Hi, postal operators and other public carriers have started to tender for machines that take totes out of storage racks, and I want us to bid. We need a six-axis robot arm with a flat tool that slides under totes. Plan for 1,000 a year. It stands in the middle of a ring of racks and has to serve all of them. The tenders ask for 150 kg at 3.2 m, measured at the wrist, and the standard tool face ISO 9409-1-160-6-M12, because buyers will fit other tools too. The totes come in rows 1.2 m long, 80 kg a row, with a gap of 120 mm under them. The tool face has to work level anywhere from 0.6 to 3 m above the floor, 2.5 m from the middle. Half a turn with full load and reach may take 3 s, and it should come back to a spot within 1 mm.

The halls get hosed down, so motors, gears and electronics must be IP67. We get a 1.5 m square of concrete floor to bolt to, and everything together has to stay under 2.2 tonnes. Our control cabinet exists already: it gives each motor 530 V and at most 16 A continuous, or 40 A for a second, plus 24 V for brakes and electronics, over one power cable and one signal cable. The buyers' own fitters must be able to change any motor on site, and to free each joint from the arm itself if somebody is trapped.

Price it in the middle of the market: tenders score running costs as well as the purchase. We're a machine builder with an iron foundry, a machine shop and a welding shop. Our lathes turn nothing longer than 600 mm, and nobody here winds motors or makes precision reducers.

# The design

**What the arm has to hold**

- Full payload: 150 kg at the tool face.
- Tote row: 80 kg centred 0.99 m from the wrist centre, plus a tool of about 15 kg.
- My mass estimates, to be weighed: lower arm 219 kg, elbow 176 kg, forearm with wrist 205 kg.

**Design decisions**

1. **An arm on a raised stand.** An arm bolted straight to the floor has its shoulder at 780 mm. Its wrist then needs √(1,980² + 2,220²) = 2,975 mm to serve the 3 m height, and the stretched links give 2,885. The stand and its seat pads add 825 mm.

2. **Link lengths.** The shoulder is 320 mm forward of axis 1, the lower arm is 1,280 mm, and the forearm is 1,592.5 mm, set 200 mm above the elbow axis. At its 85° limit the arm reaches 320 + 1,275 + 1,605 = 3,200 mm. The lower arm stands beside the forearm, so the elbow can swing through 250°.

3. **Springs share the shoulder load.** At full lean the links and payload pull with about 12.7 kN m. A counterweight for 7.6 kN m, 0.6 m behind the shoulder, would weigh 1.3 t. A spring cylinder pulls on a 220 mm crank instead: 35.5 kN × 0.214 m = 7.6 kN m.
   - One spring of that force and rate, 306 mm across, needs about 34 mm wire, 7.4 working coils and two end coils. It is solid at about 320 mm, and the room shrinks to 263 mm. Three nested springs fit.
   - The drive's worst case is near 40° of lean: 9.8 − 3.8 = 6.0 kN m.

4. **Six drives with bought cycloidal reducers.** One arc minute is 0.9 mm at 3.2 m, so ordinary planetary boxes with several minutes of play are out. A joint gets at most motor × ratio × 0.8, and no more than its reducer bears; I rate it at or just below that.

| Axis | Motor, N m | Ratio | Motor gives, N m | Reducer, N m | Rated, N m | Needed, N m |
|---|---|---|---|---|---|---|
| 1 | 32 | 204.6 | 5,240 | 4,900 | 4,900 | acceleration only |
| 2 | 32 | 255 | 6,530 | 7,000 | 6,500 | 6,000 |
| 3 | 32 | 219 | 5,610 | 4,900 | 4,900 | 4,700 |
| 4 | 14 | 116.9 | 1,310 | 1,176 | 1,135 | 870 |
| 5 | 8.7 | 164.3 | 1,140 | 1,225 | 1,135 | 870 |
| 6 | 8.7 | 121 | 840 | 600 | 570 | small, load centred |

   The wrist figure is 80 × 9.81 × 0.99 + 15 × 9.81 × 0.65 ≈ 870 N m. The reducers' own main bearings carry the joints, and axes 4 and 5 have a second bearing each. The shoulder brake holds 40 × 255 = 10.2 kN m.

5. **A full turn, and still a hard stop.** A fixed stop loses its own width from the turn. Here a pin on the frame pushes a dog along a rod between two lugs, until it meets a ring buffer 2° past ±180°. Peak torque gives 12,000 / 0.322 = 37 kN. The pin's 36 mm neck sees about 550 MPa, so it bends first in a crash and is replaced.

6. **A forearm in three lengths.** Spindle and tube in one piece would be 811 mm long, beyond our lathes. They are 391 and 425 mm, and the extender is 407.5 mm. Pilots centre the joints and dowels clock them.

7. **A narrow wrist.** A motor on axis 5 would stand about 200 mm out beside the totes. It lies 350 mm further back inside the wrist housing, and spur gears in one cheek bring its torque forward.

8. **One motor build in three sizes.** Bought stators and rotors go into our own housings, wound for 530 V and at most 16 A continuous. Lip seals, O-rings and sealed plugs keep water out.

9. **Cables through the joints.** The harness rises through an 88 mm tube in axis 1. Wires twist over 1,080 mm there (167° a metre) and over 1,390 mm in the forearm (216° a metre). At axis 5 they form a coil that winds and unwinds. A sealed box in the frame holds the measurement and brake boards.

10. **Six release buttons.** Each opens one brake. They lie sunk in finger wells, so nothing presses them by chance.

11. **The tote blade.** Two aluminium tubes, 50 × 100 × 2 mm, carry a 3 mm deck. A full row bends them with 785 N × 665 mm over 31,000 mm³ = 17 MPa.

12. **The stand.** At full reach the arm tilts it with about 15 kN m. Weight alone, payload included, resists 20.4 kN × 0.635 m = 13.0 kN m, so it needs its 20 M16 anchors. Whether they hold isn't shown: they are drawn only down to the floor, and their depth and pull in the slab, 150 mm from its edge and at the drives' peak torque, have to be worked out. Diaphragms in the top beams lead the load into the legs' inner walls.

**Who makes what**

- Large bodies: sand-cast ductile iron, cored hollow and then machined. This suits 1,000 a year and our foundry. Walls get draft and the machined seats get stock.
- Four aluminium covers: gravity die casting, which repays its dies at this volume.
- Motor housings and boxes: sawn from extrusions, so their outline needs no machining.
- Gears: 16MnCr5, hobbed and case-hardened, bores ground afterwards.
- Shafts and pins: turned 42CrMo4.
- Stand: S235 tube and plate, welded, then its four seats faced to one plane.
- Bought: reducers, stators, rotors, brakes, resolvers, bearings, seals, buffers, connectors and screws, and the jack and strap that come with each arm.

**Putting it together and keeping it running**

1. Weld, face, paint and anchor the stand.
2. Build the six motors on the bench.
3. With the frame upside down, fit stop pin, reducer 1, base and cable tube. Turn it over onto the stand and fit motor 1.
4. Fit reducer 2, the lower arm and motor 2.
5. Close the balancer in a press, hang it on its trunnions and pin its eye.
6. Fit the elbow with its spindle and tube, then motors 3 and 4, extender and wrist.
7. Lay the harness, set the joints on their zero marks and shut the clamps at axes 1, 4 and 5. Close the covers, then fit the tool.
8. For service, motors 1 to 4 come off from outside, and 5 and 6 lie behind one cover each. Prop the arm and drain the oil first, because the brake leaves with the motor and the gear room opens. When the arm leans, a prop doesn't stop the springs from lifting it, so for motor 2 the lower arm stands upright. There the springs pull in line with the shoulder and have no lever; even 5° off they pull back with only 0.4 kN m. The tool is off and the forearm is lowered in front to its 70° limit. It presses the arm forward with 205 × 9.81 × 0.5 ≈ 1.0 kN m, and the prop under the wrist, 0.73 m ahead of the shoulder, carries 1.4 kN. If motor 2 is dead, a hoist slung at the wrist first brings the arm upright, with the brake button held, motor 3 keeping the forearm level and 50 kg on the tool face. At the elbow the hoist would lose its lever as the arm comes upright; at the wrist it keeps 1.6 m and carries about 2 kN. At full lean links and weight pull with 8.5 + 1.4 = 9.9 kN m against the springs' 7.6, so the arm hangs on the hoist and doesn't rise. If the arm leans back, motor 3 must first lay the forearm level to the rear, or the springs throw the arm up: at 65° links and weight then pull with about 7.8 + 1.3 = 9.1 kN m against the springs' 6.4.

**Against the brief**

- 150 kg at 3.2 m: met for reach, 3,200 mm. The load isn't shown yet: axis 3 is tightest, at 4.7 of 4.9 kN m, and axis 2 needs 6.0 of 6.5, both on my mass estimates. The links must be weighed, and lightened if they come out heavier. With the forearm level, a full load may be centred only about 0.1 m beyond the tool face.
- All racks: met, ±180°.
- Tool face level from 0.6 to 3 m: met, with the lower arm leaning 72° to 17°.
- Tote rows: met for size, not yet shown for weight, missed for the turn. The blade is 1,330 mm long and 103 mm high. At full reach and 100°/s the totes are thrown outward with 1.745² × 4.19 = 12.8 m/s², more than friction holds. The start throws them sideways too, with 1.745 / 0.6 × 4.19 = 12.2 m/s². Both together pull on the row with 80 × 17.7 = 1.4 kN. The blade needs a clamp for the row, of 15 kg at most: with a row on, axis 3 has only about 480 N m to spare. At the blade's far end 15 kg takes all of that, so the limit must be checked once the arm is weighed. The clamp's grip, its drive from the tool socket's 0.5 A and its way through the 120 mm gap have to be worked out.
- Half turn in 3 s: met by calculation. With about 4,000 kg m², 12,000 N m brings it to 100°/s in 0.6 s, so 2.4 s in all.
- Within 1 mm: to be tested.
- Tool face: met, with six M12 on a 160 mm circle, a 100 mm centring bore and a 12 mm dowel.
- IP67: to be tested on motors, gear cases, plugs and board box. The cable ways and the balancer are open and drain.
- Floor: met for size, not yet shown for the anchors' hold. The feet span 1,270 of 1,500 mm, and the connector hood reaches 686 of 750 mm from the middle.
- 2.2 t: met at 1,815 kg. My part estimates come to some 130 kg more, still inside.
- Cabinet: met, 530 V and 16 A continuous, up to 40 A at a start, over two cables.
- Motor change on site: to be tried on the first arm, for all six. At the shoulder the springs have no lever on the upright arm, and the prop carries 1.4 kN.
- Freeing joints: met while the cabinet's 24 V is live, missed without it: the brake board needs a backup battery. It has to open one brake at a time, with 0.9 A at 24 V, and its charging, its wiring and its room in the board box have to be worked out. A released shoulder or elbow moves by itself: the arm can sink, or the springs can lift it. The board must open these two brakes in short pulses, their length to be tested. A high-lift jack for 20 kN is kept at the stand and takes the arm's weight off anybody under it: 1 m from the shoulder, links and payload press with 12.7 kN at most. A ratchet strap for 25 kN ties the arm to a rail of the stand and holds it down against the springs: with a lever of only half a metre they pull it with 7.6 / 0.5 = 15 kN.
- Price: not costed. Nor are the running costs: power, oil, wear parts and service hours must be added up.

Three weak spots remain. The axis 5 coil flexes on a radius of about 43 mm, where 40 is the usual least, and needs a life test. Where it leaves that joint the cable is bent to about 24 mm, and 27 is usual even at rest, so its way there must be redrawn for at least that before release. If the drive runs into the shoulder's rear buffer at peak torque, the arm clears the balancer by only about 3 mm. The tolerance of both castings must be set against that, and the arm's back drawn in further if it uses the gap up.

Still missing from the model below, and each holds up its release:
- tote clamp
- backup battery and pulsed brakes
- anchors' length in the slab
- wider cable bend where the harness leaves axis 5

design.py (build123d, millimetres) builds the pieces and their assembly, and ends with product, the parts list, where each made piece names the folder of its shop programs. Its other words: bodies: what moves as one, the first standing still; joins: how the copies of a body hold; joints: a tree, each at 0 in the pose drawn; stops: copies that meet at the end of a range; loops: pins that close a linkage; couples: gears, screws, belts and cables; followers: pushed along until they touch; springs: their two ends; order: each copy with the way it comes from, and how far; show: about six seconds of the product at work; stands: false if it is held, hung or bolted down; mounted: what a wall, door or bench holds; pushed: stays until it is moved on; yearly: how many are made in a year; spec: the ratings, loads, sizes and flows of such a product; drives: what moves each axis; tools: tool points with their payload; harnesses: wires and cables with their ends, holds and runs, cut to length. Part 1 of 5:

FILE: design.py
"""Six-axis industrial robot, 150 kg at 3.2 m, with its pedestal and tote tool."""
import math
from collections import defaultdict, namedtuple
from contextlib import contextmanager

from build123d import *


# ======================================================================================================================
# Kinds of feature. A "way" such as "+Y" is the side that a face looks to. Points in that face are (y, z), (x, z) or
# (x, y), and levels are measured along the third axis. An outline is a belt laid anticlockwise round circles (u, v, r).
# ======================================================================================================================
WAYS = {"+X": (1, 0, 0), "-X": (-1, 0, 0), "+Y": (0, 1, 0), "-Y": (0, -1, 0), "+Z": (0, 0, 1), "-Z": (0, 0, -1)}
PITCH = {3: 0.5, 4: 0.7, 5: 0.8, 6: 1, 8: 1.25, 10: 1.5, 12: 1.75, 16: 2, 20: 2.5, 24: 3}
CLEARANCE = {3: 3.4, 4: 4.5, 5: 5.5, 6: 6.6, 8: 9, 10: 11, 12: 13.5, 16: 17.5, 20: 22}
CENTRE = [(0, 0)]
LEAD = 0.5  # lead-in chamfer of bores, spigots and shaft ends
EDGE_BREAK = 0.3  # of cut edges that lie open to the hand
PILOT_PLAY = 0.1  # comes off every spigot
SQUEEZED = 0.8  # what is left of the thickness of an O-ring or gasket
RING_PRESS, SHRINK_FIT = 0.02, 0.04  # come off the bores of small and of large bearings
HUB_FIT = 0.03  # gears are shrunk on their shafts: the fit bears twice the peak torque, so that the key never hammers
STATOR_FIT = 0.0014  # of the diameter. The housing goes on at 200 C; at 100 C it still holds ten times the peak torque
DOWEL = (8, 16)  # clocks each flange of the forearm, and the tool flange

# A round recess. inner: the opening in its floor; cored: it is cast, with stock; island: a spigot left in its middle;
# lead, slope: the width of its lead-in, and that cone's angle to the axis.
Seat = namedtuple("Seat", "name way points d top floor inner cored island lead slope", defaults=(0, False, 0, LEAD, 45))
# Drilled, tapped or reamed holes. head: diameter and depth of a counterbore.
Holes = namedtuple("Holes", "name way points d top depth kind through head pitch", defaults=("drill", True, None, 0))


def tapped(name, way, points, d, top, depth, through=False, head=None, pitch=0):
    return Holes(name, way, points, d, top, depth, "tap", through, head, pitch or PITCH[d])


def clearance(name, way, points, screw, top, depth, head=None):
    return Holes(name, way, points, CLEARANCE[screw], top, depth, head=head)


def dowel_hole(way, at, top):
    return Holes("dowel", way, [at], DOWEL[0], top, DOWEL[1] / 2 + 1, "ream", False)


def zero_mark(way, at, top):
    """One of two marks that stand in line across a joint at its zero, where the motor's turn count is set."""
    return Holes("zero mark", way, [at], 5, top, 3, through=False)


def sealed_pilot(name, way, at, d, top, floor, cored=True, cord=3):
    """A bore that an O-ring enters: its mouth is a slim cone, wider than the ring."""
    return Seat(name, way, [at], d, top, floor, d * cored, cored, lead=cord / 2, slope=30)


def sense(way):
    return -1 if way[0] == "-" else 1


def spot(way, u, v, level):
    return Vector({"X": (level, u, v), "Y": (u, level, v), "Z": (u, v, level)}[way[-1]])


def polar(radius, angle, at=(0, 0)):
    return at[0] + radius * math.cos(math.radians(angle)), at[1] + radius * math.sin(math.radians(angle))


def circle_of(d, count, start=0, at=(0, 0)):
    return [polar(d / 2, start + k * 360 / count, at) for k in range(count)]


def bearing_to(a, b):
    return math.degrees(math.atan2(b[1] - a[1], b[0] - a[0]))


def meeting(a, from_a, b, from_b):
    """The point at these distances from two others."""
    apart = math.dist(a, b)
    return polar(from_a, bearing_to(a, b) + math.degrees(math.acos((from_a**2 + apart**2 - from_b**2) / (2 * from_a * apart))), a)


def cornered(corners, inset=0):
    """The outline of a polygon whose corners (u, v, radius) run anticlockwise, set in by so much."""
    circles = []
    for k, corner in enumerate(corners):
        before, here, after = (Vector(c[:2]) for c in (corners[k - 1], corner, corners[(k + 1) % len(corners)]))
        a, b = (here - before).normalized(), (after - here).normalized()
        hand = math.copysign(1, a.cross(b).Z)
        radius = hand * max(corner[2] - hand * inset, 3) if len(corner) > 2 else 0
        centre = here + Vector(-a.Y - b.Y, a.X + b.X) * ((radius + inset) / (1 + a.dot(b)))
        circles.append((centre.X, centre.Y, radius))
    return circles


def oblong(u0, u1, v0, v1, radius):
    r = radius
    return [(u0 + r, v0 + r, r), (u1 - r, v0 + r, r), (u1 - r, v1 - r, r), (u0 + r, v1 - r, r)]


def shrunk(outline, by):
    return [(u, v, r - by) for u, v, r in outline]


def shifted(points, at):
    return [(at[0] + u, at[1] + v, *rest) for u, v, *rest in points]


def arcs_of(outline):
    """Start, middle and end of the arc on each circle of an outline; straights join the arcs."""
    normals = [math.degrees(math.atan2(b[1] - a[1], b[0] - a[0]) - math.acos((a[2] - b[2]) / math.dist(a[:2], b[:2])))
               for a, b in zip(outline, outline[1:] + outline[:1])]
    arcs = []
    for k, (u, v, r) in enumerate(outline):
        sweep_angle = (normals[k] - normals[k - 1]) % (360 if r > 0 else -360)
        arcs.append([polar(r, normals[k - 1] + share * sweep_angle, (u, v)) for share in (0, 0.5, 1)])
    return arcs


def wire_of(outline, place):
    arcs = [[place(*point) for point in arc] for arc in arcs_of(outline)]
    edges = []
    for arc, following in zip(arcs, arcs[1:] + arcs[:1]):
        if (arc[0] - arc[2]).length > 1e-6:
            edges.append(Edge.make_three_point_arc(*arc))
        edges.append(Edge.make_line(arc[2], following[0]))
    return Wire(edges)


def pad(way, outline, start, end, mode=Mode.ADD):
    """Extrudes an outline from one level to another."""
    sketch = Face(wire_of(outline, lambda u, v: spot(way, u, v, start)))
    extrude(sketch, abs(end - start), dir=spot(way, 0, 0, end - start).normalized(), mode=mode)


def lofted(way, sections, edges=(0, 0), smooth=False, mode=Mode.ADD):
    """Lofts through (level, outline) sections, and rounds the edges of the first and the last."""
    wires = [wire_of(outline, lambda u, v: spot(way, u, v, level)) for level, outline in sections]
    solid = Solid.make_loft(wires, ruled=not smooth)
    for (level, _), radius in zip((sections[0], sections[-1]), edges):
        if radius:
            rim = [e for e in solid.edges() if abs((e @ 0.5).dot(spot(way, 0, 0, 1)) - level) < 1e-3]
            solid = solid.fillet(radius, rim)
    add(solid, mode=mode)


def drafted(way, outline, start, end, edge=0, draft=2, stock=0, mode=Mode.ADD):
    """A cast pad or pocket that narrows from one level to the other, where its edge is rounded."""
    slope = math.tan(math.radians(draft))
    wide = (start - math.copysign(stock, end - start), shrunk(outline, -stock * slope))
    lofted(way, [wide, (end, shrunk(outline, abs(end - start) * slope))], (0, edge), mode=mode)


def solids_of_revolution(way, points, profile):
    sketch = Face(wire_of(cornered(profile), lambda r, level: spot(way, r, 0, level)))
    solid = Solid.revolve(sketch, 360, Axis((0, 0, 0), spot(way, 0, 0, 1)))
    return [solid.transform_shape(Matrix(Pos(spot(way, u, v, 0)).wrapped.Transformation())) for u, v in points]


def revolved(way, points, profile, mode=Mode.ADD):
    """Revolves a profile of (radius, level) or (radius, level, fillet) about an axis through each point."""
    add(solids_of_revolution(way, points, profile), mode=mode)


def disc(way, points, d, start, end, bore=0, mode=Mode.ADD):
    revolved(way, points, [(bore / 2, start), (d / 2, start), (d / 2, end), (bore / 2, end)], mode)


def boss(way, points, d, start, end, edge=3):
    """A cast boss, d across at its end."""
    revolved(way, points, [(0, start), (d / 2 + abs(end - start) / 10, start), (d / 2, end, edge), (0, end)])


def stepped(steps, inside=False):
    """The profile of a row of (diameter, from, to), with a chamfer on each edge that stands out. Slight steps are cones."""
    out, points = (-1 if inside else 1), []
    for k, (d, start, end) in enumerate(steps):
        for level, inward in ((start, 1), (end, -1)):
            rise = out * (d - steps[k - inward][0]) if 0 <= k - inward < len(steps) else d
            if rise >= 2:
                points += [(d / 2 - out * LEAD, level), (d / 2, level + inward * LEAD)][::inward]
            else:
                points.append((d / 2, level + 2 * inward * (rise > 0)))
    return points


def turned(way, outside, inside=()):
    """A turned piece from its rows of diameters."""
    bore = stepped(inside or [(0, outside[0][1], outside[-1][2])], inside=True)
    revolved(way, CENTRE, stepped(outside) + bore[::-1])


def tap_drill(holes):
    return round(holes.d - holes.pitch, 1)


def machine(cuts, stock=0):
    """Cuts seats and holes. With stock, the piece is the raw casting: it has only its cored seats, undersize."""
    for cut in cuts:
        r = cut.d / 2
        if isinstance(cut, Seat):
            depth, core, lead = abs(cut.top - cut.floor), cut.island / 2, cut.lead
            if stock and not cut.cored:
                continue
            if stock:
                profile = [(0, -stock - 1), (r - stock, -stock - 1), (r - stock - depth / 40, depth - stock),
                           (0, depth - stock)]
            elif core:
                profile = [(core - lead, 0), (r, 0), (r, depth), (core, depth), (core, lead)]
            else:
                profile = [(0, 0), (r + lead, 0), *([(r, lead / math.tan(math.radians(cut.slope)))] if lead else []), (r, depth), (0, depth)]
        elif stock:
            continue
        else:
            head = cut.head and [(cut.head[0] / 2, 0), (cut.head[0] / 2, cut.head[1]), (r, cut.head[1])]
            profile = [(0, 0), *(head or [(r, 0)]), (r, cut.depth)]
            if cut.kind == "tap" and not cut.through:
                r = tap_drill(cut) / 2
                profile += [(r, cut.depth), (r, cut.depth + 2 * cut.pitch)]
            profile.append((0, profile[-1][1] + (0 if cut.through else 0.6 * r)))
        revolved(cut.way, cut.points, [(x, cut.top - sense(cut.way) * deep) for x, deep in profile], Mode.SUBTRACT)


Key = namedtuple("Key", "width height length shaft middle")  # DIN 6885 A, on the +x side of a shaft along z


def key_floor(key):
    return key.shaft / 2 - {5: 3, 6: 3.5}[key.width]


def key_outline(key):
    return [(0, key.middle + end * (key.length - key.width) / 2, key.width / 2) for end in (-1, 1)]


def keyway_top(key):
    return key_floor(key) + key.height + 0.3


def cut_key_seat(key):
    pad("X", key_outline(key), key_floor(key), key.shaft / 2 + 0.5, Mode.SUBTRACT)


def cut_keyway(key, start, end):
    pad("Z", oblong(0, keyway_top(key), -key.width / 2, key.width / 2, 0), start, end, Mode.SUBTRACT)


# A bent strip: its first flat lies on z = 0 from x = 0 on. Holes are (flat, along it, across, diameter).
Strip = namedtuple("Strip", "thickness width flats angles holes")


def strip_flats(strip):
    """Start (x, z of the underside) and heading of each flat. The inner bend radius is one thickness."""
    flats = [((0, 0), 0)]
    for length, angle in zip(strip.flats, strip.angles):
        start, heading = flats[-1]
        radius = 2 * strip.thickness if angle > 0 else -strip.thickness
        centre = polar(radius, heading + 90, polar(length, heading, start))
        flats.append((polar(radius, heading + angle - 90, centre), heading + angle))
    return flats


def bent(strip):
    flats, edges, ends = strip_flats(strip), [], []
    for lift in (0, strip.thickness):
        lines = [Edge.make_line(*(spot("Y", *polar(lift, heading + 90, polar(s, heading, start)), -strip.width / 2) for s in (0, length)))
                 for (start, heading), length in zip(flats, strip.flats)]
        edges += lines + [Edge.make_tangent_arc(a @ 1, a % 1, b @ 0) for a, b in zip(lines, lines[1:])]
        ends.append((lines[0] @ 0, lines[-1] @ 1))
    extrude(Face(Wire(edges + [Edge.make_line(*pair) for pair in zip(*ends)])), strip.width, dir=(0, 1, 0))
    for flat, along, across, d in strip.holes:
        start, heading = flats[flat]
        face = Plane(spot("Y", *polar(along, heading, start), across), z_dir=spot("Y", *polar(1, heading + 90), 0))
        add(Solid.make_cylinder(d / 2, strip.thickness, face), mode=Mode.SUBTRACT)


Gear = namedtuple("Gear", "module teeth start end")
BACKLASH = 0.05  # of the module, on each gear


def tip_d(gear):
    return gear.module * (gear.teeth + 2)


def blank_of(gear):
    return [(tip_d(gear), gear.start, gear.end)]


def centres(a, b):
    return a.module * (a.teeth + b.teeth) / 2


def cut_teeth(way, gear):
    """Cuts 20 degree involute teeth into a blank; the first tooth points along u."""
    m, pitch_r = gear.module, gear.module * gear.teeth / 2
    base_r, root_r, over_r = pitch_r * math.cos(math.radians(20)), pitch_r - 1.25 * m, pitch_r + 1.25 * m

    def half_gap(r):
        rolls = [math.acos(min(base_r / x, 1)) for x in (r, pitch_r)]
        at_pitch = m * (math.pi / 2 + BACKLASH) / (2 * pitch_r)
        return math.degrees(at_pitch + math.tan(rolls[0]) - rolls[0] - math.tan(rolls[1]) + rolls[1])

    gaps = []
    for k in range(gear.teeth):
        middle = (k + 0.5) * 360 / gear.teeth
        left, right = ([spot(way, *polar(r, middle + side * half_gap(r)), gear.start)
                        for r in (root_r, max(root_r, base_r), pitch_r, over_r)] for side in (1, -1))
        edges = [Edge.make_three_point_arc(*flank[1:]) for flank in (left, right)]
        edges += [Edge.make_line(left[n], right[n]) for n in (0, 3)]
        edges += [Edge.make_line(*flank[:2]) for flank in (left, right) if base_r > root_r]
        gaps.append(Solid.extrude(Face(Wire(edges)), spot(way, 0, 0, gear.end - gear.start)))
    add(gaps, mode=Mode.SUBTRACT)


# ======================================================================================================================
# Axes. On each link x points forward, y to the left and z up when the lower arm is upright and the forearm level.
# ======================================================================================================================
SHOULDER = (320, 780)  # axis 2: forward of axis 1, above the base's seat
LOWER_ARM_LENGTH = 1280
ELBOW_OFFSET = 200
FOREARM_LENGTH = 1592.5
FLANGE_X = 200
POSE = {1: 180, 2: 39, 3: 58, 4: 0, 5: -97, 6: 0}
RANGE = {1: (-180, 180), 2: (-65, 85), 3: (-180, 70), 4: (-300, 300), 5: (-130, 130), 6: (-360, 360)}
SPEED = {1: 100, 2: 90, 3: 90, 4: 170, 5: 120, 6: 190}
SHEET, THIN_SHEET, THICK_SHEET = 3.04, 1.9, 4.76  # covers and brackets; the thick one takes threads
CLAMP_STUD = 8

# ======================================================================================================================
# Pedestal
# ======================================================================================================================
PEDESTAL_SIDE, PEDESTAL_HEIGHT = 940, 790
TUBE, TUBE_CORNER = 200, 16
TUBE_WALL = 6
LEG_AT = (PEDESTAL_SIDE - TUBE) / 2
RAIL_Z = 310
FOOT_T, FOOT_IN, FOOT_OUT = 25.4, -155, 265  # from the leg's middle
FOOT_CORNER = 15
FOOT = cornered([end for arc in arcs_of(oblong(FOOT_IN, FOOT_OUT, FOOT_IN, FOOT_OUT, FOOT_CORNER)) for end in arc[::2]])
LEG_LENGTH, RAIL_LENGTH = PEDESTAL_HEIGHT - TUBE - FOOT_T, PEDESTAL_SIDE - 2 * TUBE
ANCHORS = [(230, 230), (55, 230), (-110, 230), (230, 55), (230, -110)]
GUSSET_T = 19.05
GUSSET = [(0, 0), (160, 0), (160, 50), (30, 295), (0, 295)]
PAD_T = 35
BOLT_CIRCLE, BOLT_SPREAD = 800, 7.5
BOLT_PAIR = [polar(BOLT_CIRCLE / 2, 45 + side * BOLT_SPREAD) for side in (-1, 1)]
PAD = [(275, 175), (385, 175), (385, 345), (345, 385), (175, 385), (175, 275)]
PAD_BOLTS = tapped("base bolts", "+Z", BOLT_PAIR, 24, PAD_T, PAD_T, through=True)
GUIDE_SLEEVE_D, GUIDE_SLEEVE_DEPTH = 32, 8  # two sleeves round opposite bolts locate the base
GUIDE_SLEEVE = [(GUIDE_SLEEVE_D - 0.03, -GUIDE_SLEEVE_DEPTH, GUIDE_SLEEVE_DEPTH - 0.2)]
GUIDE_SLEEVE_BORE = [(25, *GUIDE_SLEEVE[0][1:])]
PAD_SLEEVE = Seat("guide sleeve", "+Z", BOLT_PAIR[:1], GUIDE_SLEEVE_D, PAD_T, PAD_T - GUIDE_SLEEVE_DEPTH)
ANCHOR_HOLES = Holes("anchor holes", "+Z", ANCHORS, 18, FOOT_T, FOOT_T)
GUSSET_HOLE = Holes("sling hole", "+Z", [(50, 32)], 20, GUSSET_T, GUSSET_T)
TUBE_VENT = Holes("vent", "-Y", CENTRE, 6, -TUBE / 2, TUBE_WALL)
PAD_EARTH = tapped("earth screw", "+Y", [(315, 22)], 8, 385, 16)
# A diaphragm in each end of each top beam stands over the leg's inner wall, and spreads the pad's load along it.
DIAPHRAGM_T, DIAPHRAGM_GAP, DIAPHRAGM_VENT = 7.94, 0.2, 20
TUBE_SECTION = oblong(-TUBE / 2, TUBE / 2, -TUBE / 2, TUBE / 2, TUBE_CORNER)


def square_tube(length):
    pad("Z", TUBE_SECTION, -length / 2, length / 2)
    pad("Z", shrunk(TUBE_SECTION, TUBE_WALL), -length / 2, length / 2, Mode.SUBTRACT)
    machine([TUBE_VENT])


def make_leg():
    with BuildPart() as leg:
        square_tube(LEG_LENGTH)
    return leg.part


def make_rail():
    with BuildPart() as rail:
        square_tube(RAIL_LENGTH)
    return rail.part


def make_top_beam():
    long, short, half = PEDESTAL_SIDE / 2, RAIL_LENGTH / 2, TUBE / 2
    with BuildPart() as beam:
        square_tube(PEDESTAL_SIDE)
        for end in (-1, 1):  # mitres
            pad("Y", cornered([(half, end * long), (-half, end * long), (-half, end * short)]), -half, half, Mode.SUBTRACT)
    return beam.part


def make_diaphragm():
    with BuildPart() as plate:
        pad("Z", shrunk(TUBE_SECTION, TUBE_WALL + DIAPHRAGM_GAP), 0, DIAPHRAGM_T)
        disc("Z", CENTRE, DIAPHRAGM_VENT, 0, DIAPHRAGM_T, mode=Mode.SUBTRACT)
    return plate.part


def make_foot_plate():
    with BuildPart() as plate:
        pad("Z", FOOT, 0, FOOT_T)
        machine([ANCHOR_HOLES])
    return plate.part


def make_gusset():
    with BuildPart() as gusset:
        pad("Z", cornered(GUSSET), 0, GUSSET_T)
        machine([GUSSET_HOLE])
    return gusset.part


def make_seat_pad():
    with BuildPart() as seat:
        pad("Z", cornered(PAD), 0, PAD_T)
        machine([PAD_SLEEVE, PAD_BOLTS, PAD_EARTH])
    return seat.part


def make_guide_sleeve():
    with BuildPart() as sleeve:
        turned("Z", GUIDE_SLEEVE, GUIDE_SLEEVE_BORE)
    return sleeve.part


# ======================================================================================================================
# Motors: three sizes of one build. The flange's face is z = 0
# ======================================================================================================================
Motor = namedtuple("Motor", "side corner circle bolt pilot flange housing shield box tie tie_circle stator rotor stack "
                            "winding bearing seal rotor_seat end key brake brake_seat torque amps brake_amps")
# The large one is tooth-wound, with short end turns and a wide rotor: its rated torque is 15 kPa in the air gap.
LARGE = Motor(side=170, corner=88, circle=200, bolt=10, pilot=110, flange=30, housing=150, shield=18, box=72, tie=5,
              tie_circle=164, stator=150, rotor=110, stack=110, winding=10, bearing=(25, 52, 15), seal=(25, 40, 7),
              rotor_seat=32, end=22, key=6, brake=(116, 42), brake_seat=20, torque=32, amps=16, brake_amps=0.9)
MEDIUM = Motor(side=130, corner=68, circle=156, bolt=8, pilot=90, flange=26, housing=146, shield=18, box=64, tie=4,
               tie_circle=125, stator=110, rotor=70, stack=110, winding=11, bearing=(25, 52, 15), seal=(25, 40, 7),
               rotor_seat=32, end=19, key=6, brake=(86, 34), brake_seat=20, torque=14, amps=7, brake_amps=0.7)
SMALL = Motor(side=106, corner=54, circle=126, bolt=8, pilot=70, flange=22, housing=106, shield=14, box=60, tie=4,
              tie_circle=99, stator=86, rotor=54, stack=75, winding=10, bearing=(17, 40, 12), seal=(17, 30, 7),
              rotor_seat=22, end=14, key=5, brake=(64, 28), brake_seat=14, torque=8.7, amps=5, brake_amps=0.5)
MOTORS = {1: LARGE, 2: LARGE, 3: LARGE, 4: MEDIUM, 5: SMALL, 6: SMALL}
MOTOR_PAD = 78.5  # half the side of the pad that a large motor stands on
SPIGOT, O_RING_GAP = 4, 1.6  # length of the motors' pilots, and the room under them for a cord of 2


def motor_mount(axis, way, at, face, wall, opening):
    """The pilot bore, shaft opening and four threads that a casting has for a motor."""
    m = MOTORS[axis]
    floor = face - sense(way) * (SPIGOT + O_RING_GAP)
    return [Seat(f"motor {axis} pilot", way, [at], m.pilot, face, floor),
            Seat(f"motor {axis} shaft opening", way, [at], opening, floor, face - sense(way) * wall, opening, lead=0),
            tapped(f"motor {axis} screws", way, circle_of(m.circle, 4, 45, at), m.bolt, face, 1.5 * m.bolt + 4)]


def oil_ports(way, points, top, depth):
    return tapped("oil plugs", way, points, 20, top, depth, through=True, head=(28, 2), pitch=1.5)


# ======================================================================================================================
# Base
# ======================================================================================================================
BASE_UNDERSIDE, BASE_FOOT_TOP = 25, 65
BASE_FOOT = [(-385, -300, 20), (-330, -356, 20), (325, -356, 20), (377, -300, 20), (377, 300, 20), (325, 356, 20),
             (-330, 356, 20), (-385, 300, 20)]
BASE_SKIRT = [(BASE_UNDERSIDE, 214, 364), (68, 211, 362), (140, 160, 359), (166, 120, 290)]  # z, half width, reach
BASE_DECK = (222, 255)  # underside, and the seat of reducer 1
BASE_RIM = 288
BASE_REAR = -418  # the face for the connector plate
CARRIER_1, CARRIER_1_CIRCLE = 330, 280
CABLE_TUBE_D = 100
BASE_BOLTS = Holes("base bolts", "+Z", [polar(BOLT_CIRCLE / 2, 45 + 90 * k + side * BOLT_SPREAD)
                                        for k in range(4) for side in (-1, 1)], 25, BASE_FOOT_TOP, 65, head=(50, 2))
BASE_REDUCER_SCREWS = clearance("reducer screws", "-Z", circle_of(CARRIER_1_CIRCLE, 18, 10), 12, BASE_DECK[0], 33)
BASE_TUBE_SCREWS = tapped("cable tube screws", "-Z", circle_of(124, 4, 45), 6, BASE_DECK[0], 12)
BASE_PLATE_SCREWS = tapped("connector plate screws", "-X", [(y, z) for y in (-140, 0, 140) for z in (42, 188)], 6,
                           BASE_REAR, 12)
BASE_HOOD_SCREWS = tapped("hood screws", "-X", [(y, z) for y in (-172, 172) for z in (60, 170)], 6, BASE_REAR, 12)
BASE_CLAMP = tapped("harness clamp", "-Z", [(0, -172)], CLAMP_STUD, BASE_DECK[0], 16)
BASE_EARTH = tapped("earth screw", "-Z", [(-135, -110)], 6, BASE_DECK[0], 12)
BASE_DRAIN = oil_ports("-Z", [(100, 0)], BASE_DECK[0], 40)  # of axis 1
BASE_LIFTING = [tapped("lifting eyes", "+Z", [(x, -y), (x, y)], 20, top, 30) for x, y, top in ((-388, 105, 243), (318, 85, 200))]
BASE_BLOCK_SCREWS = tapped("extra stop blocks", "+Z", [polar(306, 7.5 + 15 * k) for k in range(-9, 9)], 12, 167, 16)
# The stop pin of axis 1 pushes a dog squarely along a pin between two lugs, until the dog meets a ring buffer: that leaves
# a full turn between the two stops. The drive's peak torque is 37 kN there.
STOP_PIN_AT, STOP_PIN_D, OVERRUN = (322, 0), 44, 2  # every stop lies so many degrees past its axis's range
DOG_AT, DOG_TRACK, DOG_T = (-STOP_PIN_AT[0], 239), 206, 50.8  # x and z of its pin
DOG = [(-35, DOG_TRACK + 1.5 - DOG_AT[1], 4), (35, DOG_TRACK + 1.5 - DOG_AT[1], 4), (35, 68, 8), (-35, 68, 8)]
DOG_BUSH, RING_BUFFER = (40, 44, 50), (38.5, 63, 30)  # bore, outside, length
DOG_BORE = Seat("bush", "+Z", CENTRE, DOG_BUSH[1], DOG_T, -0.5)
DOG_POSE = -(STOP_PIN_D + DOG_T) / 2 - 0.5
DOG_TRAVEL = round((STOP_PIN_D + DOG_T) / 2 + polar(STOP_PIN_AT[0], OVERRUN)[1], 1)
DOG_LUG_FACE, DOG_LUG_T, DOG_LUG_HALF, DOG_LUG_TOP = DOG_TRAVEL + DOG_T / 2 + RING_BUFFER[2], 38, 38, 274
DOG_LUG_BACK, DOG_SEAT_HALF = DOG_LUG_FACE + DOG_LUG_T, DOG_LUG_HALF + 4
DOG_LUG_BORES = [Seat("near lug", "-Y", [DOG_AT], 42, -DOG_LUG_BACK, 1 - DOG_LUG_FACE, lead=0),
                 Seat("far lug", "+Y", [DOG_AT], 36, DOG_LUG_BACK, DOG_LUG_FACE - 1, lead=0)]
DOG_PIN = [(DOG_LUG_BORES[1].d + 0.06, 2 - DOG_LUG_BACK, -DOG_LUG_FACE), (DOG_BUSH[0] - 0.08, -DOG_LUG_FACE, DOG_LUG_FACE),
           (DOG_LUG_BORES[0].d + 0.06, DOG_LUG_FACE, DOG_LUG_BACK - 2)]
DOG_TRACK_PAD = shifted(oblong(-DOG_LUG_HALF, DOG_LUG_HALF, -98, 98, 6), (DOG_AT[0], 0))
BASE_SIDE_HOLES = [zero_mark("+Y", (51, 276), 231), tapped("equipment screw", "-Y", [(-385, 160)], 6, -196.5, 9),
                   tapped("screw in the skirt", "-Y", [(0, 67)], 6, -362.1, 9)]
BASE_SLEEVES = Seat("guide sleeves", "-Z", BASE_BOLTS.points[::4], GUIDE_SLEEVE_D, 0, GUIDE_SLEEVE_DEPTH)
BASE_CUTS = [BASE_SLEEVES,
             Seat("reducer seat", "+Z", CENTRE, CARRIER_1, BASE_DECK[1] + 6, BASE_DECK[1], 90, True),
             Seat("cable tube bore", "+Z", CENTRE, CABLE_TUBE_D, BASE_DECK[1], BASE_DECK[0] - 10, CABLE_TUBE_D, True),
             BASE_BOLTS, BASE_REDUCER_SCREWS, BASE_TUBE_SCREWS, BASE_PLATE_SCREWS, BASE_HOOD_SCREWS, BASE_CLAMP,
             BASE_EARTH, BASE_DRAIN, *BASE_LIFTING, BASE_BLOCK_SCREWS]


def base_hollow(stock):
    deck = BASE_DECK[0]
    with BuildPart(mode=Mode.PRIVATE) as hollow:
        revolved("Z", CENTRE, [(0, 20), (308, 20), (302, 149, 15), (254, 151, 10), (235, 198, 15), (215, deck + 3, 10),
                               (186, deck + 3), (185, deck - stock), (0, deck - stock)])
        lofted("Z", [(20, oblong(-190, 190, -347, 347, 20)), (126, oblong(-140, 140, -342, 342, 20))], (0, 10))
        lofted("Z", [(20, oblong(0, 365, -186, 186, 20)), (126, oblong(0, 360, -136, 136, 20))], (0, 10))
        drafted("Z", oblong(BASE_REAR + 20, -120, -182, 182, 20), 20, 189, 10)
        drafted("Z", shifted(oblong(-42, 42, -195, 195, 8), (DOG_AT[0], 0)), 192, 180, 4, mode=Mode.SUBTRACT)  # rib under the dog
    return hollow.part


def make_base(stock=0):
    with BuildPart() as base:
        drafted("Z", cornered(BASE_FOOT), BASE_UNDERSIDE, BASE_FOOT_TOP, 6)
        revolved("Z", CENTRE, [(0, 30), (326, 30), (320, 168, 12), (266, 214, 12), (239, 220, 10), (236, BASE_RIM),
                               (220, BASE_RIM), (217, BASE_DECK[1] + 6, 5), (0, BASE_DECK[1] + 6)])
        # notches for the stop blocks of axis 1, every 15 degrees
        with BuildPart(mode=Mode.PRIVATE) as notch:
            drafted("Z", oblong(268, 345, -22, 22, 6), 218, BASE_BLOCK_SCREWS.top, draft=4)
        with PolarLocations(0, 24, 7.5):
            add(notch.part, mode=Mode.SUBTRACT)
        # skirts at the sides and the front, and the cable tunnel at the rear
        lofted("Z", [(z, oblong(-half, half, -reach, reach, 12)) for z, half, reach in BASE_SKIRT])
        lofted("Z", [(z, oblong(0, reach + 18, -half + 4, half - 4, 12)) for z, half, reach in BASE_SKIRT])
        lofted("Z", [(BASE_UNDERSIDE, oblong(BASE_REAR - 15, -150, -200, 200, 8)),
                     (205, oblong(BASE_REAR - 15, -150, -194, 194, 8))], (0, 4))
        pad("X", oblong(-210, 210, 0, 210, 0), BASE_REAR - stock, BASE_REAR - 20, Mode.SUBTRACT)
        for eyes in BASE_LIFTING:
            boss("Z", eyes.points, 44, eyes.top - 48, eyes.top, 4)
        drafted("Z", DOG_TRACK_PAD, 200, DOG_TRACK + stock)
        for side in (-1, 1):  # the dog's lugs, each with a web to the neck
            lug, web, gap = (sorted((side * a, side * b)) for a, b in (
                (DOG_LUG_FACE - 5, DOG_LUG_BACK), (DOG_LUG_FACE + 10, DOG_LUG_BACK - 6), (DOG_LUG_FACE - 16.2, DOG_LUG_FACE)))
            drafted("Z", oblong(DOG_AT[0] - DOG_LUG_HALF, DOG_AT[0] + DOG_LUG_HALF, *lug, 8), 200, DOG_LUG_TOP, 3)
            drafted("Z", oblong(DOG_AT[0], -187, *web, 6), 185, DOG_LUG_TOP - 4, 3)
            if not stock:
                pad("Z", oblong(DOG_AT[0] - DOG_SEAT_HALF, DOG_AT[0] + DOG_SEAT_HALF, *gap, 8), DOG_TRACK, DOG_LUG_TOP + 1, Mode.SUBTRACT)
        for first, second in zip(BASE_BOLTS.points[::2], BASE_BOLTS.points[1::2]):
            drafted("Z", [(*first, 36), (*second, 36)], BASE_UNDERSIDE, -stock, draft=3)
        add(base_hollow(stock), mode=Mode.SUBTRACT)
        pad("X", oblong(-135, 135, 58, 172, 15), BASE_REAR - 10, BASE_REAR + 40, Mode.SUBTRACT)
        machine([*BASE_CUTS, *BASE_SIDE_HOLES, *DOG_LUG_BORES], stock)
    return base.part


def make_stop_dog(stock=0):
    with BuildPart() as dog:
        pad("Z", cornered(DOG), 0, DOG_T)
        machine([DOG_BORE], stock)
    return dog.part


def make_dog_pin():
    with BuildPart() as pin:
        turned("Z", DOG_PIN)
    return pin.part


# ======================================================================================================================
# Frame: the turning deck, the cheek that carries axis 2, and the cradle of the balancer
# ======================================================================================================================
FRAME_FOOT, DECK_TOP = 322, 430
CENTRE_GEAR, PINION_1 = Gear(2.5, 132, 376, 400), Gear(2.5, 20, 0, 28)
MOTOR_1_ANGLE, MOTOR_1_FACE = 130, 435
MOTOR_1_AT = polar(centres(CENTRE_GEAR, PINION_1), MOTOR_1_ANGLE)
DECK_SEAL = (CABLE_TUBE_D, 120, 12)
CASE_1, CASE_1_CIRCLE = 380, 428
CHEEK_FACE, MOTOR_2_FACE = -10, 130
CASE_2, CASE_2_CIRCLE = 330, 368
CHEEK = [(105, 410, 20), (325, 405, 25), (494, 630, 35), (*SHOULDER, 228)]
TRUNNION, BALANCER_Y = (-346, 682), -190
EAR_GAP, EAR_T = 390, 43
THRUST_PAD, EAR_PAD_D = 3, 76  # milled pads stand so far proud inside both forks of the balancer
CRADLE_BEAM = [(-140, -95, 348, 429), (-250, -140, 362, 452), (-340, -190, 388, 495), (-405, -236, 470, 540)]  # y, front, underside, top
CRADLE_HOLLOW = [(-178, -255, -150, 374, 408), (-250, -262, -166, 384, 428), (-340, -280, -216, 414, 470), (-460, -300, -256, 446, 492)]
EAR = [(-322, 465, 42), (-245, 385, 30), (-236, 386, 30), (-252, 535, 30), (*TRUNNION, 52)]
EAR_FACES = [BALANCER_Y + side * (EAR_GAP / 2 + EAR_T) for side in (1, -1)]
TRUNNION_D, TRUNNION_HEAD = 50, (70, 8)
BOARD_FACE, BOARD_FLOOR, BOARD_BACK = 247, 150, 100
BOARD_COVER = [(98, 402, 10), (183, 388, 30), (341, 444, 12), (351, 529, 30), (312, 683, 12), (134, 687, 12), (98, 550, 30)]
BOARD_COVER_SCREWS = tapped("board cover screws", "+Y", [c[:2] for c in cornered([c[:2] for c in BOARD_COVER], 10)], 6,
                            BOARD_FACE, 12)
SIDE_BOSSES = [(68, 602), (63, 438), (-20, 438), (-99, 413)]
SIDE_BOSS_FACE = 253
STOP_PIN_SEAT, STOP_PIN_SHANK, STOP_PIN_DEPTH, STOP_PIN_GROOVE = 360, 50, 78, (42, 54, 66)
STOP_PIN_SCREW = tapped("stop pin screw", "-Y", [(STOP_PIN_AT[0], STOP_PIN_SEAT + sum(STOP_PIN_GROOVE[1:]) / 2)], 10, -49, 26, True)
DAMPER_D, DAMPER_HEIGHT = 50, 30
STOP_2_R, STOP_2_ANGLE, STOP_2_HALF, STOP_2_END = 235, -65, 30, -112  # the block that the dampers of axis 2 meet
CALIBRATION_PAD, CALIBRATION_TOP = oblong(290, 380, 6, 66, 10), 1016
CHEEK_EAR = [(98, 874, 14), (97, 832, 14), (130, 820, 14), (140, 890, 14)]
PLAQUE = [(-80, 343), (-66, 329), (-12, 329), (2, 343), (-12, 357), (-66, 357)]  # cast on the ring, for the signs of axis 1
CHEEK_EAR_SCREWS = tapped("calibration screws", "+Y", [(99, 874), (99, 838)], 8, 52, 14)
SMALL_BOSSES = tapped("equipment screws", "+Y", [(65, 563), (65, 540)], 6, 250, 10)
MEASUREMENT_BOARD_AT, BATTERY_AT = (240, 590), (281, 489)
MEASUREMENT_BOARD, BRAKE_BOARD = (100, 76), (50, 150)
BOARD_ENTRY, BOARD_ENTRY_AT, GROMMET_X = oblong(164, 212, 505, 565, 20), (186, 535), 108  # cable way into the board box
SPOT_FACE = 2
BRACKET_FEET, BRACKET_BACK, BRACKET_EYE = 26, 26, 46  # foot holes apart, and from the back; height of the clamp's hole


def board_holes(size, at=(0, 0)):
    return [(at[0] + i * (size[0] / 2 - 5), at[1] + j * (size[1] / 2 - 5)) for i in (-1, 1) for j in (-1, 1)]


def bracket_feet(brackets):
    """The screw holes of harness brackets (u, v, angle) whose backs stand at these points and look that way."""
    return [polar(side * BRACKET_FEET / 2, angle + 90, polar(-BRACKET_BACK, angle, (u, v)))
            for u, v, angle in brackets for side in (-1, 1)]


FRAME_BRACKETS = [(0, 70, -90), (165, -190, -90)]
FRAME_BRACKET_SCREWS = tapped("bracket screws", "+Z", bracket_feet(FRAME_BRACKETS), 6, DECK_TOP, 12)
FRAME_CLAMP = tapped("harness clamp", "+Z", [(95, -175)], CLAMP_STUD, DECK_TOP, 16)
FRAME_STANDOFFS = tapped("standoffs", "+Y", board_holes(MEASUREMENT_BOARD, MEASUREMENT_BOARD_AT), 3, BOARD_FLOOR, 9,
                         head=(8, SPOT_FACE))
FRAME_BATTERY = tapped("battery holder", "+Y", [BATTERY_AT], 6, BOARD_FLOOR, 12)
FRAME_CALIBRATION = Holes("calibration socket", "+Y", [(51, 343)], 16, 246, 14, through=False)
# Axis 2 is filled through the plug beside its motor, up to the one above. It drains from the bottom of its gear room,
# through a boss on the front of the board box.
DRAIN_2 = oil_ports("+Y", [(355, 612)], 170, 16)
DRAIN_2_WAY = Holes("oil way", "+Y", DRAIN_2.points, tap_drill(DRAIN_2), DRAIN_2.top, 85)
DRAIN_2_BOSS = shifted([(-22, 0, 23), (0, 0, 23)], DRAIN_2.points[0])
FRAME_OIL = [oil_ports("+Z", [(-70, -120)], DECK_TOP, 25), oil_ports("+Y", [(320, 902), (425, 720)], MOTOR_2_FACE - 5, 25), DRAIN_2]
FRAME_CASE_1_SCREWS = tapped("reducer 1 screws", "-Z", circle_of(CASE_1_CIRCLE, 12, 25), 16, FRAME_FOOT, 28)
FRAME_CASE_2_SCREWS = tapped("reducer 2 screws", "-Y", circle_of(CASE_2_CIRCLE, 20, 0, SHOULDER), 12, CHEEK_FACE, 26)
FRAME_CUTS = [sealed_pilot("reducer 1 pilot", "-Z", (0, 0), CASE_1, FRAME_FOOT, FRAME_FOOT + 26),
              *motor_mount(1, "+Z", MOTOR_1_AT, MOTOR_1_FACE, 32, 62),
              *motor_mount(2, "+Y", SHOULDER, MOTOR_2_FACE, 32, 62),
              FRAME_CASE_1_SCREWS, FRAME_CASE_2_SCREWS, BOARD_COVER_SCREWS,
              tapped("fork pocket screws", "+Y", SIDE_BOSSES, 12, SIDE_BOSS_FACE, 12),
              sealed_pilot("reducer 2 pilot", "-Y", SHOULDER, CASE_2, CHEEK_FACE, CHEEK_FACE + 27),
              Seat("seal seat", "+Z", CENTRE, DECK_SEAL[1], DECK_TOP, DECK_TOP - DECK_SEAL[2], 104),
              *[seat for way, face in zip(("+Y", "-Y"), EAR_FACES) for seat in (
                  Seat("trunnion head", way, [TRUNNION], TRUNNION_HEAD[0] + 1, face, face - sense(way) * TRUNNION_HEAD[1]),
                  Seat("trunnion bore", way, [TRUNNION], TRUNNION_D, face - sense(way) * TRUNNION_HEAD[1],
                       face - sense(way) * (EAR_T + 5)))],
              Seat("stop pin bore", "-Z", [STOP_PIN_AT], STOP_PIN_SHANK, STOP_PIN_SEAT, STOP_PIN_SEAT + STOP_PIN_DEPTH, cored=True),
              FRAME_BRACKET_SCREWS, FRAME_CLAMP, FRAME_STANDOFFS, FRAME_BATTERY, FRAME_CALIBRATION, *FRAME_OIL, SMALL_BOSSES,
              DRAIN_2_WAY,
              tapped("lifting eye", "+Z", [(350, 36)], 20, CALIBRATION_TOP, 30), zero_mark("+Z", (SHOULDER[0], 14), CALIBRATION_TOP)]


def beside(radius, angle, across, at=(0, 0)):
    """The point that lies so far anticlockwise of a spoke."""
    return polar(across, angle + 90, polar(radius, angle, at))


def beam_hollow(wider=0):
    """It opens through the outer ear, and drains through a window below."""
    with BuildPart(mode=Mode.PRIVATE) as hollow:
        lofted("Y", [(y, shrunk(oblong(*sizes, 16), -wider)) for y, *sizes in CRADLE_HOLLOW])
        disc("Z", [(-205, -205)], 36 + 2 * wider, 280, 395)
    return hollow.part


def make_frame(stock=0):
    left_ear, right_ear = EAR_FACES
    with BuildPart() as frame:
        # cradle
        lofted("Y", [(right_ear, EAR), (left_ear, EAR)], (10, 10))
        pad("X", oblong(right_ear + EAR_T - THRUST_PAD, left_ear - EAR_T + THRUST_PAD, 424, 1000, 130), -450, -150, Mode.SUBTRACT)
        pad("X", cornered([(-500, 300), (-130, 300), (-150, 350), (-395, 405, 110), (-440, 600), (-500, 600)]), -450, -150,
            Mode.SUBTRACT)
        for side in (1, -1):
            disc("Y", [TRUNNION], EAR_PAD_D, BALANCER_Y + side * (EAR_GAP / 2 - stock), BALANCER_Y + side * (EAR_GAP / 2 + 10))
        # a deep box beam ties the outer ear to the ring
        lofted("Y", [(y, cornered([(-262, low, 14), (front, low, 14), (front, high, 14), (-322, high, 14)])) for y, front, low, high in CRADLE_BEAM])
        # ring and deck
        with BuildPart():
            pad("Y", cornered(PLAQUE), 200, 260)
            disc("Z", CENTRE, 495, FRAME_FOOT, DECK_TOP, mode=Mode.INTERSECT)
        revolved("Z", CENTRE, [(0, FRAME_FOOT - stock), (245, FRAME_FOOT - stock), (244, 366, 10), (205, 402), (0, 402)])
        deck = [(-255, -130, 50), (-130, -228, 80), (215, -208, 30), (255, 100, 30), (150, 241, 20), (-225, 241, 40),
                (-302, 170, 20)]
        lofted("Z", [(345, cornered([(0.72 * x, 0.72 * y, r) for x, y, r in deck])), (398, cornered(deck)),
                     (DECK_TOP, cornered(deck, 1))], (0, 6))
        # cheek, with the cone round motor 2
        lofted("Y", [(CHEEK_FACE + 5, CHEEK), (48, CHEEK)], (6, 12))
        revolved("Y", [SHOULDER], [(0, CHEEK_FACE - stock), (203, CHEEK_FACE - stock), (203, CHEEK_FACE + 8), (214, 40), (205, 95, 40),
                                   (174, 166, 8), (0, 166)])
        lofted("Y", [(0, CHEEK_EAR), (CHEEK_EAR_SCREWS.top, CHEEK_EAR)], (3, 3))
        # board box, the shoulder above it and the side web
        lofted("Y", [(30, cornered(BOARD_COVER, -3)), (BOARD_FACE + stock, cornered(BOARD_COVER))])
        lofted("Y", [(40, cornered([(98, 600, 15), (220, 600, 15), (200, 880, 15), (112, 840, 30)])),
                     (160, cornered([(65, 590, 15), (210, 590, 15), (190, 810, 15), (145, 790, 20)])),
                     (238, cornered([(22, 598, 15), (200, 585, 15), (170, 680, 15), (118, 686, 20)]))], smooth=True)
        web = cornered([(-95, 402, 6), (150, 402, 6), (150, 640, 6), (42, 632, 20)])
        lofted("Y", [(232, web), (245, web)], (4, 4))
        boss("Y", SIDE_BOSSES, 30, 236, SIDE_BOSS_FACE)
        boss("Y", FRAME_CALIBRATION.points, 32, 228, FRAME_CALIBRATION.top)
        boss("Y", SMALL_BOSSES.points, 20, 236, SMALL_BOSSES.top)
        # rib under the cheek's nose, and the boss of the stop pin
        lofted("Z", [(640, cornered([(300, 20, 4), (522, 20, 4), (515, 60, 10), (400, 150, 10), (300, 170, 4)])),
                     (660, cornered([(300, 20, 4), (524, 20, 4), (517, 60, 10), (400, 152, 10), (300, 172, 4)]))], (3, 3))
        revolved("Z", [STOP_PIN_AT], [(0, STOP_PIN_SEAT), (44, STOP_PIN_SEAT, 5), (50, 456, 8), (0, 456)])
        drafted("Z", oblong(215, STOP_PIN_AT[0], -25, 25, 6), 452, STOP_PIN_SEAT + 2, 2, 1)
        lofted("Z", [(970, oblong(285, 385, 4, 72, 10)), (CALIBRATION_TOP + stock, CALIBRATION_PAD)])
        block = [(*beside(STOP_2_R + out * DAMPER_D / 2, STOP_2_ANGLE, side * STOP_2_HALF, SHOULDER), 5)
                 for out, side in ((-1, -1), (1, -1), (1, 1), (-1, 1))]
        drafted("Y", cornered(block), 10, STOP_2_END, 2, 1)
        # hollows
        pocket = [(125, 445, 15), (300, 445, 25), (330, 555, 15), (125, 590, 15)]
        lofted("Y", [(-12, cornered(pocket)), (BOARD_FLOOR - 22, cornered(pocket, 5))], (0, 8), mode=Mode.SUBTRACT)
        pad("Y", cornered([(114, 545, 10), (255, 545, 10), (250, 586, 10), (176, 632, 100), (126, 715, 6)]), 45, BOARD_BACK, Mode.SUBTRACT)
        lofted("Y", [(y, cornered([(-258, 376, 8), (-226, 376, 8), (-232, top, 8), (rear, top, 8)]))  # root of the cradle
                     for y, rear, top in ((-150, -282, 404), (-45, -306, 432), (0, -342, 475), (30, -342, 475))], mode=Mode.SUBTRACT)
        pad("Z", oblong(-240, -120, -110, 26, 15), 381, 403, Mode.SUBTRACT)
        add(beam_hollow(), mode=Mode.SUBTRACT)
        revolved("Y", [SHOULDER], [(0, MOTOR_2_FACE - 5), (150, MOTOR_2_FACE - 5, 8), (158, 170), (0, 170)], Mode.SUBTRACT)
        lofted("Y", [(BOARD_BACK, cornered(BOARD_COVER, 1)), (175, cornered(BOARD_COVER, 1))])
        drafted("Y", DRAIN_2_BOSS, BOARD_BACK, DRAIN_2.top, 3)
        half = MOTOR_PAD
        for way, (u, v), face in (("Y", SHOULDER, MOTOR_2_FACE), ("Z", MOTOR_1_AT, MOTOR_1_FACE)):
            pad(way, oblong(u - half, u + half, v - half, v + half, 9), face - 12, face + stock)
        lofted("Y", [(BOARD_FLOOR, cornered(BOARD_COVER, 22)), (BOARD_FACE + 5, cornered(BOARD_COVER, 20))], mode=Mode.SUBTRACT)
        disc("Z", CENTRE, CASE_1 + 4, FRAME_FOOT + 20, 405, mode=Mode.SUBTRACT)  # gear room
        disc("Z", [MOTOR_1_AT], 68, 361, 406, mode=Mode.SUBTRACT)
        disc("Z", CENTRE, 106, 400, DECK_TOP + 1, mode=Mode.SUBTRACT)
        pad("X", BOARD_ENTRY, 90, 135, Mode.SUBTRACT)
        revolved("Y", [SHOULDER], [(0, 12), (168, 12), (168, 40), (186, 44, 4), (182, 100, 20), (0, 100)], Mode.SUBTRACT)
        machine([*FRAME_CUTS, CHEEK_EAR_SCREWS, STOP_PIN_SCREW], stock)
    return frame.part


# ======================================================================================================================
# Lower arm
# ======================================================================================================================
# z, rear, front, inner face, outer face. Above the hub its back is drawn in, to clear the balancer with the damper squeezed
ARM_ROWS = [(0, -150, 156, -84, -338), (170, -96, 164, -96, -343), (380, -94, 168, -114, -345),
            (660, -108, 164, -138, -345), (960, -120, 152, -147, -345), (1280, -134, 134, -147, -340)]
ARM_WALL, ARM_PARTING = 10, -272  # it is widest at the parting of its mould
ARM_SEAT_2, ARM_SEAT_3, ARM_WEB = -70, -220, 25

CARRIER_2, CARRIER_2_CIRCLE, CARRIER_3, CARRIER_3_CIRCLE = 290, 224, 240, 180
ELBOW_AT = (0, LOWER_ARM_LENGTH)
ARM_STEP = 1050
CRANK = 220  # from axis 2 to the balancer's pin, which is in line with the trunnions when the arm is upright
CRANK_ANGLE = bearing_to(SHOULDER, TRUNNION)
EYE_AT = polar(CRANK, CRANK_ANGLE)
ARM_GATE, ARM_TOP = 40, LOWER_ARM_LENGTH + 143.5  # the flat where the gate is cut off
LUG_GAP, LUG_T, LUG_PAD_D = 50, 35, 52
EYE_PIN_D = 35
LUG_FACES = [BALANCER_Y + side * (LUG_GAP / 2 + LUG_T) for side in (1, -1)]
CORE_HOLES = [(31, 590, -136), (13, 819, -147)]  # x, z, and the level of the plug's seat
CORE_HOLE_D, CORE_PLUG_D = 72, 82
ARM_BOSSES = [tapped("equipment and lifting screws", "+Y", [(-34, z), (115, z)], 10, level, 21, True) for z, level in ((515, -116), (660, -127))]
ARM_SCREWS = [clearance("reducer screws", "-Y", circle_of(circle, count, 0, at), 16, seat - ARM_WEB - 3, ARM_WEB + 3, (26, 3))
              for circle, count, at, seat in ((CARRIER_2_CIRCLE, 18, (0, 0), ARM_SEAT_2),
                                              (CARRIER_3_CIRCLE, 15, ELBOW_AT, ARM_SEAT_3))]
ARM_INSIDE = -335  # the far wall, where clamps and earth screw are reached straight through the core holes
ARM_CLAMPS = tapped("harness clamps", "-Y", [hole[:2] for hole in CORE_HOLES], CLAMP_STUD, -346, 12, True, (18, 3))
ARM_EARTH = tapped("earth screw", "-Y", shifted([(-26, 0)], CORE_HOLES[0]), 6, ARM_CLAMPS.top, 12, True)
ARM_MARKS = [zero_mark("+Y", (0, 245), -101), zero_mark("-X", (ARM_SEAT_3 - 8, LOWER_ARM_LENGTH), -142)]
DAMPER_Y, DAMPER_THREAD = -92, tapped("damper", "+Z", CENTRE, 8, 0, 16)
ARM_STOPS = [(STOP_2_ANGLE + end + side * OVERRUN, side) for end, side in zip(RANGE[2], (-1, 1))]  # where the block lies
DAMPER_SEATS = [Location(Plane(spot("Y", *beside(STOP_2_R, angle, side * (STOP_2_HALF + DAMPER_HEIGHT)), DAMPER_Y),
                               z_dir=spot("Y", *beside(0, angle, -side), 0))) for angle, side in ARM_STOPS]
# Two dampers stand back to back on a block in the step. Past each end of axis 3 a lug of the elbow meets one face to face.
STOP_3_R, STOP_3_ANGLE, STOP_3_HALF, STOP_3_Y, STOP_3_DRAFT = 197, -82, 24, -193, 1
STOP_3_ROOT, STOP_3_END = ARM_SEAT_3 - 6, -167
DAMPER_SEATS += [Location(Plane(spot("Y", *beside(STOP_3_R, STOP_3_ANGLE, side * STOP_3_HALF, ELBOW_AT), STOP_3_Y),
                                z_dir=spot("Y", *beside(0, STOP_3_ANGLE, side), math.tan(math.radians(STOP_3_DRAFT))))) for side in (-1, 1)]
ARM_CUTS = [Seat("reducer 2 seat", "+Y", CENTRE, CARRIER_2, ARM_SEAT_2 + 5, ARM_SEAT_2),
            Seat("reducer 3 seat", "+Y", [ELBOW_AT], CARRIER_3, ARM_SEAT_3 + 5, ARM_SEAT_3),
            *[seat for way, face in zip(("+Y", "-Y"), LUG_FACES) for seat in (
                Seat("pin's spot face", way, [EYE_AT], 56, face, face - sense(way) * SPOT_FACE, lead=0),
                Seat("pin bore", way, [EYE_AT], EYE_PIN_D, face - sense(way) * SPOT_FACE, face - sense(way) * (LUG_T + 3)))],
            *[seat for x, z, level in CORE_HOLES for seat in (
                Seat("plug seat", "+Y", [(x, z)], CORE_PLUG_D + 1, level + 8, level, 60, lead=0),
                Seat("plug bore", "+Y", [(x, z)], CORE_HOLE_D, level, level - 14, 60))],
            *ARM_SCREWS, ARM_CLAMPS, ARM_EARTH]


def arm_section(rear, front, inner, outer, inset=0):
    return cornered([(rear + 55, outer, 30), (front - 55, outer, 30), (front, outer + 60, 30), (front - 3.5, inner - 28, 14),
                     (front - 22, inner, 14), (rear + 50, inner, 14), (rear + 2.5, inner - 75, 30), (rear, outer + 60, 30)], inset)


def arm_hollow(wall):
    with BuildPart(mode=Mode.PRIVATE) as hollow:
        lofted("Z", [(z, arm_section(*sizes, wall)) for z, *sizes in ARM_ROWS], smooth=True)
        y, z = ARM_SEAT_3 - 6 - wall, ARM_STEP - 6 - wall
        pad("X", cornered([(-400, 50 + wall), (0, 50 + wall), (0, z), (y, z, 30), (y, 1230 - wall), (-400, 1230 - wall)]), -200, 200, Mode.INTERSECT)
    return hollow.part


def make_lower_arm(stock=0):
    with BuildPart() as arm:
        lofted("Z", [(z, arm_section(*sizes)) for z, *sizes in ARM_ROWS], smooth=True)
        add(arm_hollow(ARM_WALL), mode=Mode.SUBTRACT)
        # the step that the elbow housing swings in
        pad("X", cornered([(ARM_SEAT_3 - 3, ARM_STEP + 0.5, 20), (0, ARM_STEP - 4), (0, 1400), (ARM_SEAT_3 - 3, 1400)]), -200, 200, Mode.SUBTRACT)
        # hubs, cut off aslant on the outside
        revolved("Y", CENTRE, [(0, -346), (160, -346), (165, ARM_PARTING), (161, ARM_SEAT_2 + 5, 4), (0, ARM_SEAT_2 + 5)])
        revolved("Y", [ELBOW_AT], [(0, -347), (139, -347), (143, ARM_PARTING), (141.7, ARM_SEAT_3 + 5, 4), (0, ARM_SEAT_3 + 5)])
        pad("X", cornered([(-400, -200), (-190, -200), (-338, 110, 200), (-352, 260), (-400, 260)]), -200, 200, Mode.SUBTRACT)
        pad("X", cornered([(-400, 1050), (-352, 1050), (-339, 1180, 200), (-265, 1450), (-400, 1450)]), -200, 200, Mode.SUBTRACT)
        pad("Z", cornered([(-ARM_GATE / 2, ARM_PARTING), (ARM_GATE / 2, ARM_PARTING), (ARM_GATE / 2 - 1.4, ARM_PARTING + ARM_GATE),
                           (1.4 - ARM_GATE / 2, ARM_PARTING + ARM_GATE)]), ARM_TOP - 8, ARM_TOP)
        # fork for the balancer's eye
        lug = [(*EYE_AT, 52), (0, 0, 150)]
        for side in (1, -1):
            inside = BALANCER_Y + side * LUG_GAP / 2
            lofted("Y", [(inside + side * THRUST_PAD, lug), (inside + side * LUG_T, lug)], (3, 8))
            disc("Y", [EYE_AT], LUG_PAD_D, inside, inside + side * 10)
        # lugs for the dampers of axis 2
        for angle, side in ARM_STOPS:
            seat, tip = STOP_2_HALF + DAMPER_HEIGHT, STOP_2_R + DAMPER_D / 2
            horn = cornered([(*beside(radius, angle, side * (seat + back)), edge)
                             for radius, back, edge in ((110, 0, 3), (tip, 0, 3), (tip, 24, 16), (70, 76, 3))][::side])
            lofted("Y", [(DAMPER_Y - 26, horn), (DAMPER_Y + 22, horn)], (2, 2))
        # block for the dampers of axis 3
        half = STOP_3_HALF + (STOP_3_Y - STOP_3_ROOT) * math.tan(math.radians(STOP_3_DRAFT))
        block = [(*beside(STOP_3_R + out, STOP_3_ANGLE, side * half, ELBOW_AT), 4) for out, side in ((-29, -1), (45, -1), (45, 1), (-29, 1))]
        drafted("Y", cornered(block), STOP_3_ROOT, STOP_3_END, 1, STOP_3_DRAFT)
        # cups for the screw heads
        for at, seat, r in (((0, 0), ARM_SEAT_2, 144), (ELBOW_AT, ARM_SEAT_3, 124)):
            floor = seat - ARM_WEB - 3
            revolved("Y", [at], [(0, -360), (r + 4, -360), (r, floor, 10), (0, floor)], Mode.SUBTRACT)
        # ways for the harness
        pad("Z", oblong(-55, 75, -326, -215, 40), 100, 200, Mode.SUBTRACT)
        pad("Z", oblong(-55, 65, -328, -256, 30), 1100, 1200, Mode.SUBTRACT)
        for x, z, level in CORE_HOLES:
            disc("Y", [(x, z)], CORE_HOLE_D - 6, level + 20, level - 20, mode=Mode.SUBTRACT)
        for pair in ARM_BOSSES:
            boss("Y", pair.points, 22, pair.top - 16, pair.top, 4)
        machine([*ARM_CUTS, *ARM_BOSSES, *ARM_MARKS], stock)
        with Locations(*DAMPER_SEATS):
            machine([DAMPER_THREAD], stock)
    return arm.part


# ======================================================================================================================
# Balancer. Its origin lies between the trunnions
# ======================================================================================================================
BALANCER_R, BALANCER_BORE = 172, 316
BALANCER_REAR, BALANCER_WALL, BALANCER_FRONT = -178, 350, 378
BALANCER_SIDE = EAR_GAP / 2 - 3
TRUNNION_BUSH = (55, 24)
GUIDE_D, GUIDE_START, GUIDE_END = 90, 210, 392
ROD_D, ROD_BUSH = 50, (55, 40)
ROD_LENGTH = 545  # with the arm upright the piston is 2 off the rear plate, which takes the springs when the eye is unpinned
EYE_R, EYE_NECK, EYE_T, EYE_BEARING = 50, 58, 38.1, (35, 72, 28)  # BS2-2207-2RS
REAR_PLATE, REAR_PLATE_T = cornered([(*corner, 30) for corner in circle_of(388, 12, 15)]), 12.7
Spring = namedtuple("Spring", "outer wire coils free hand seat")  # seat: how far its steps lie back, on piston and front wall
# 88 N/mm together: 15 kN with the arm upright, 35.5 kN and 7,600 N m at full lean; at most 6,000 N m is left to axis 2.
# With Wahl's factor they shear at 650, 690 and 720 MPa at most. They are solid 47 short of the least length, where
# EN 13906 asks for 43. Their ends are ground, and they are peened and preset.
OUTER_SPRING = Spring(306, 27, 6, 660, "right", 16)
MIDDLE_SPRING = Spring(244, 22, 7.5, 670, "left", 8)
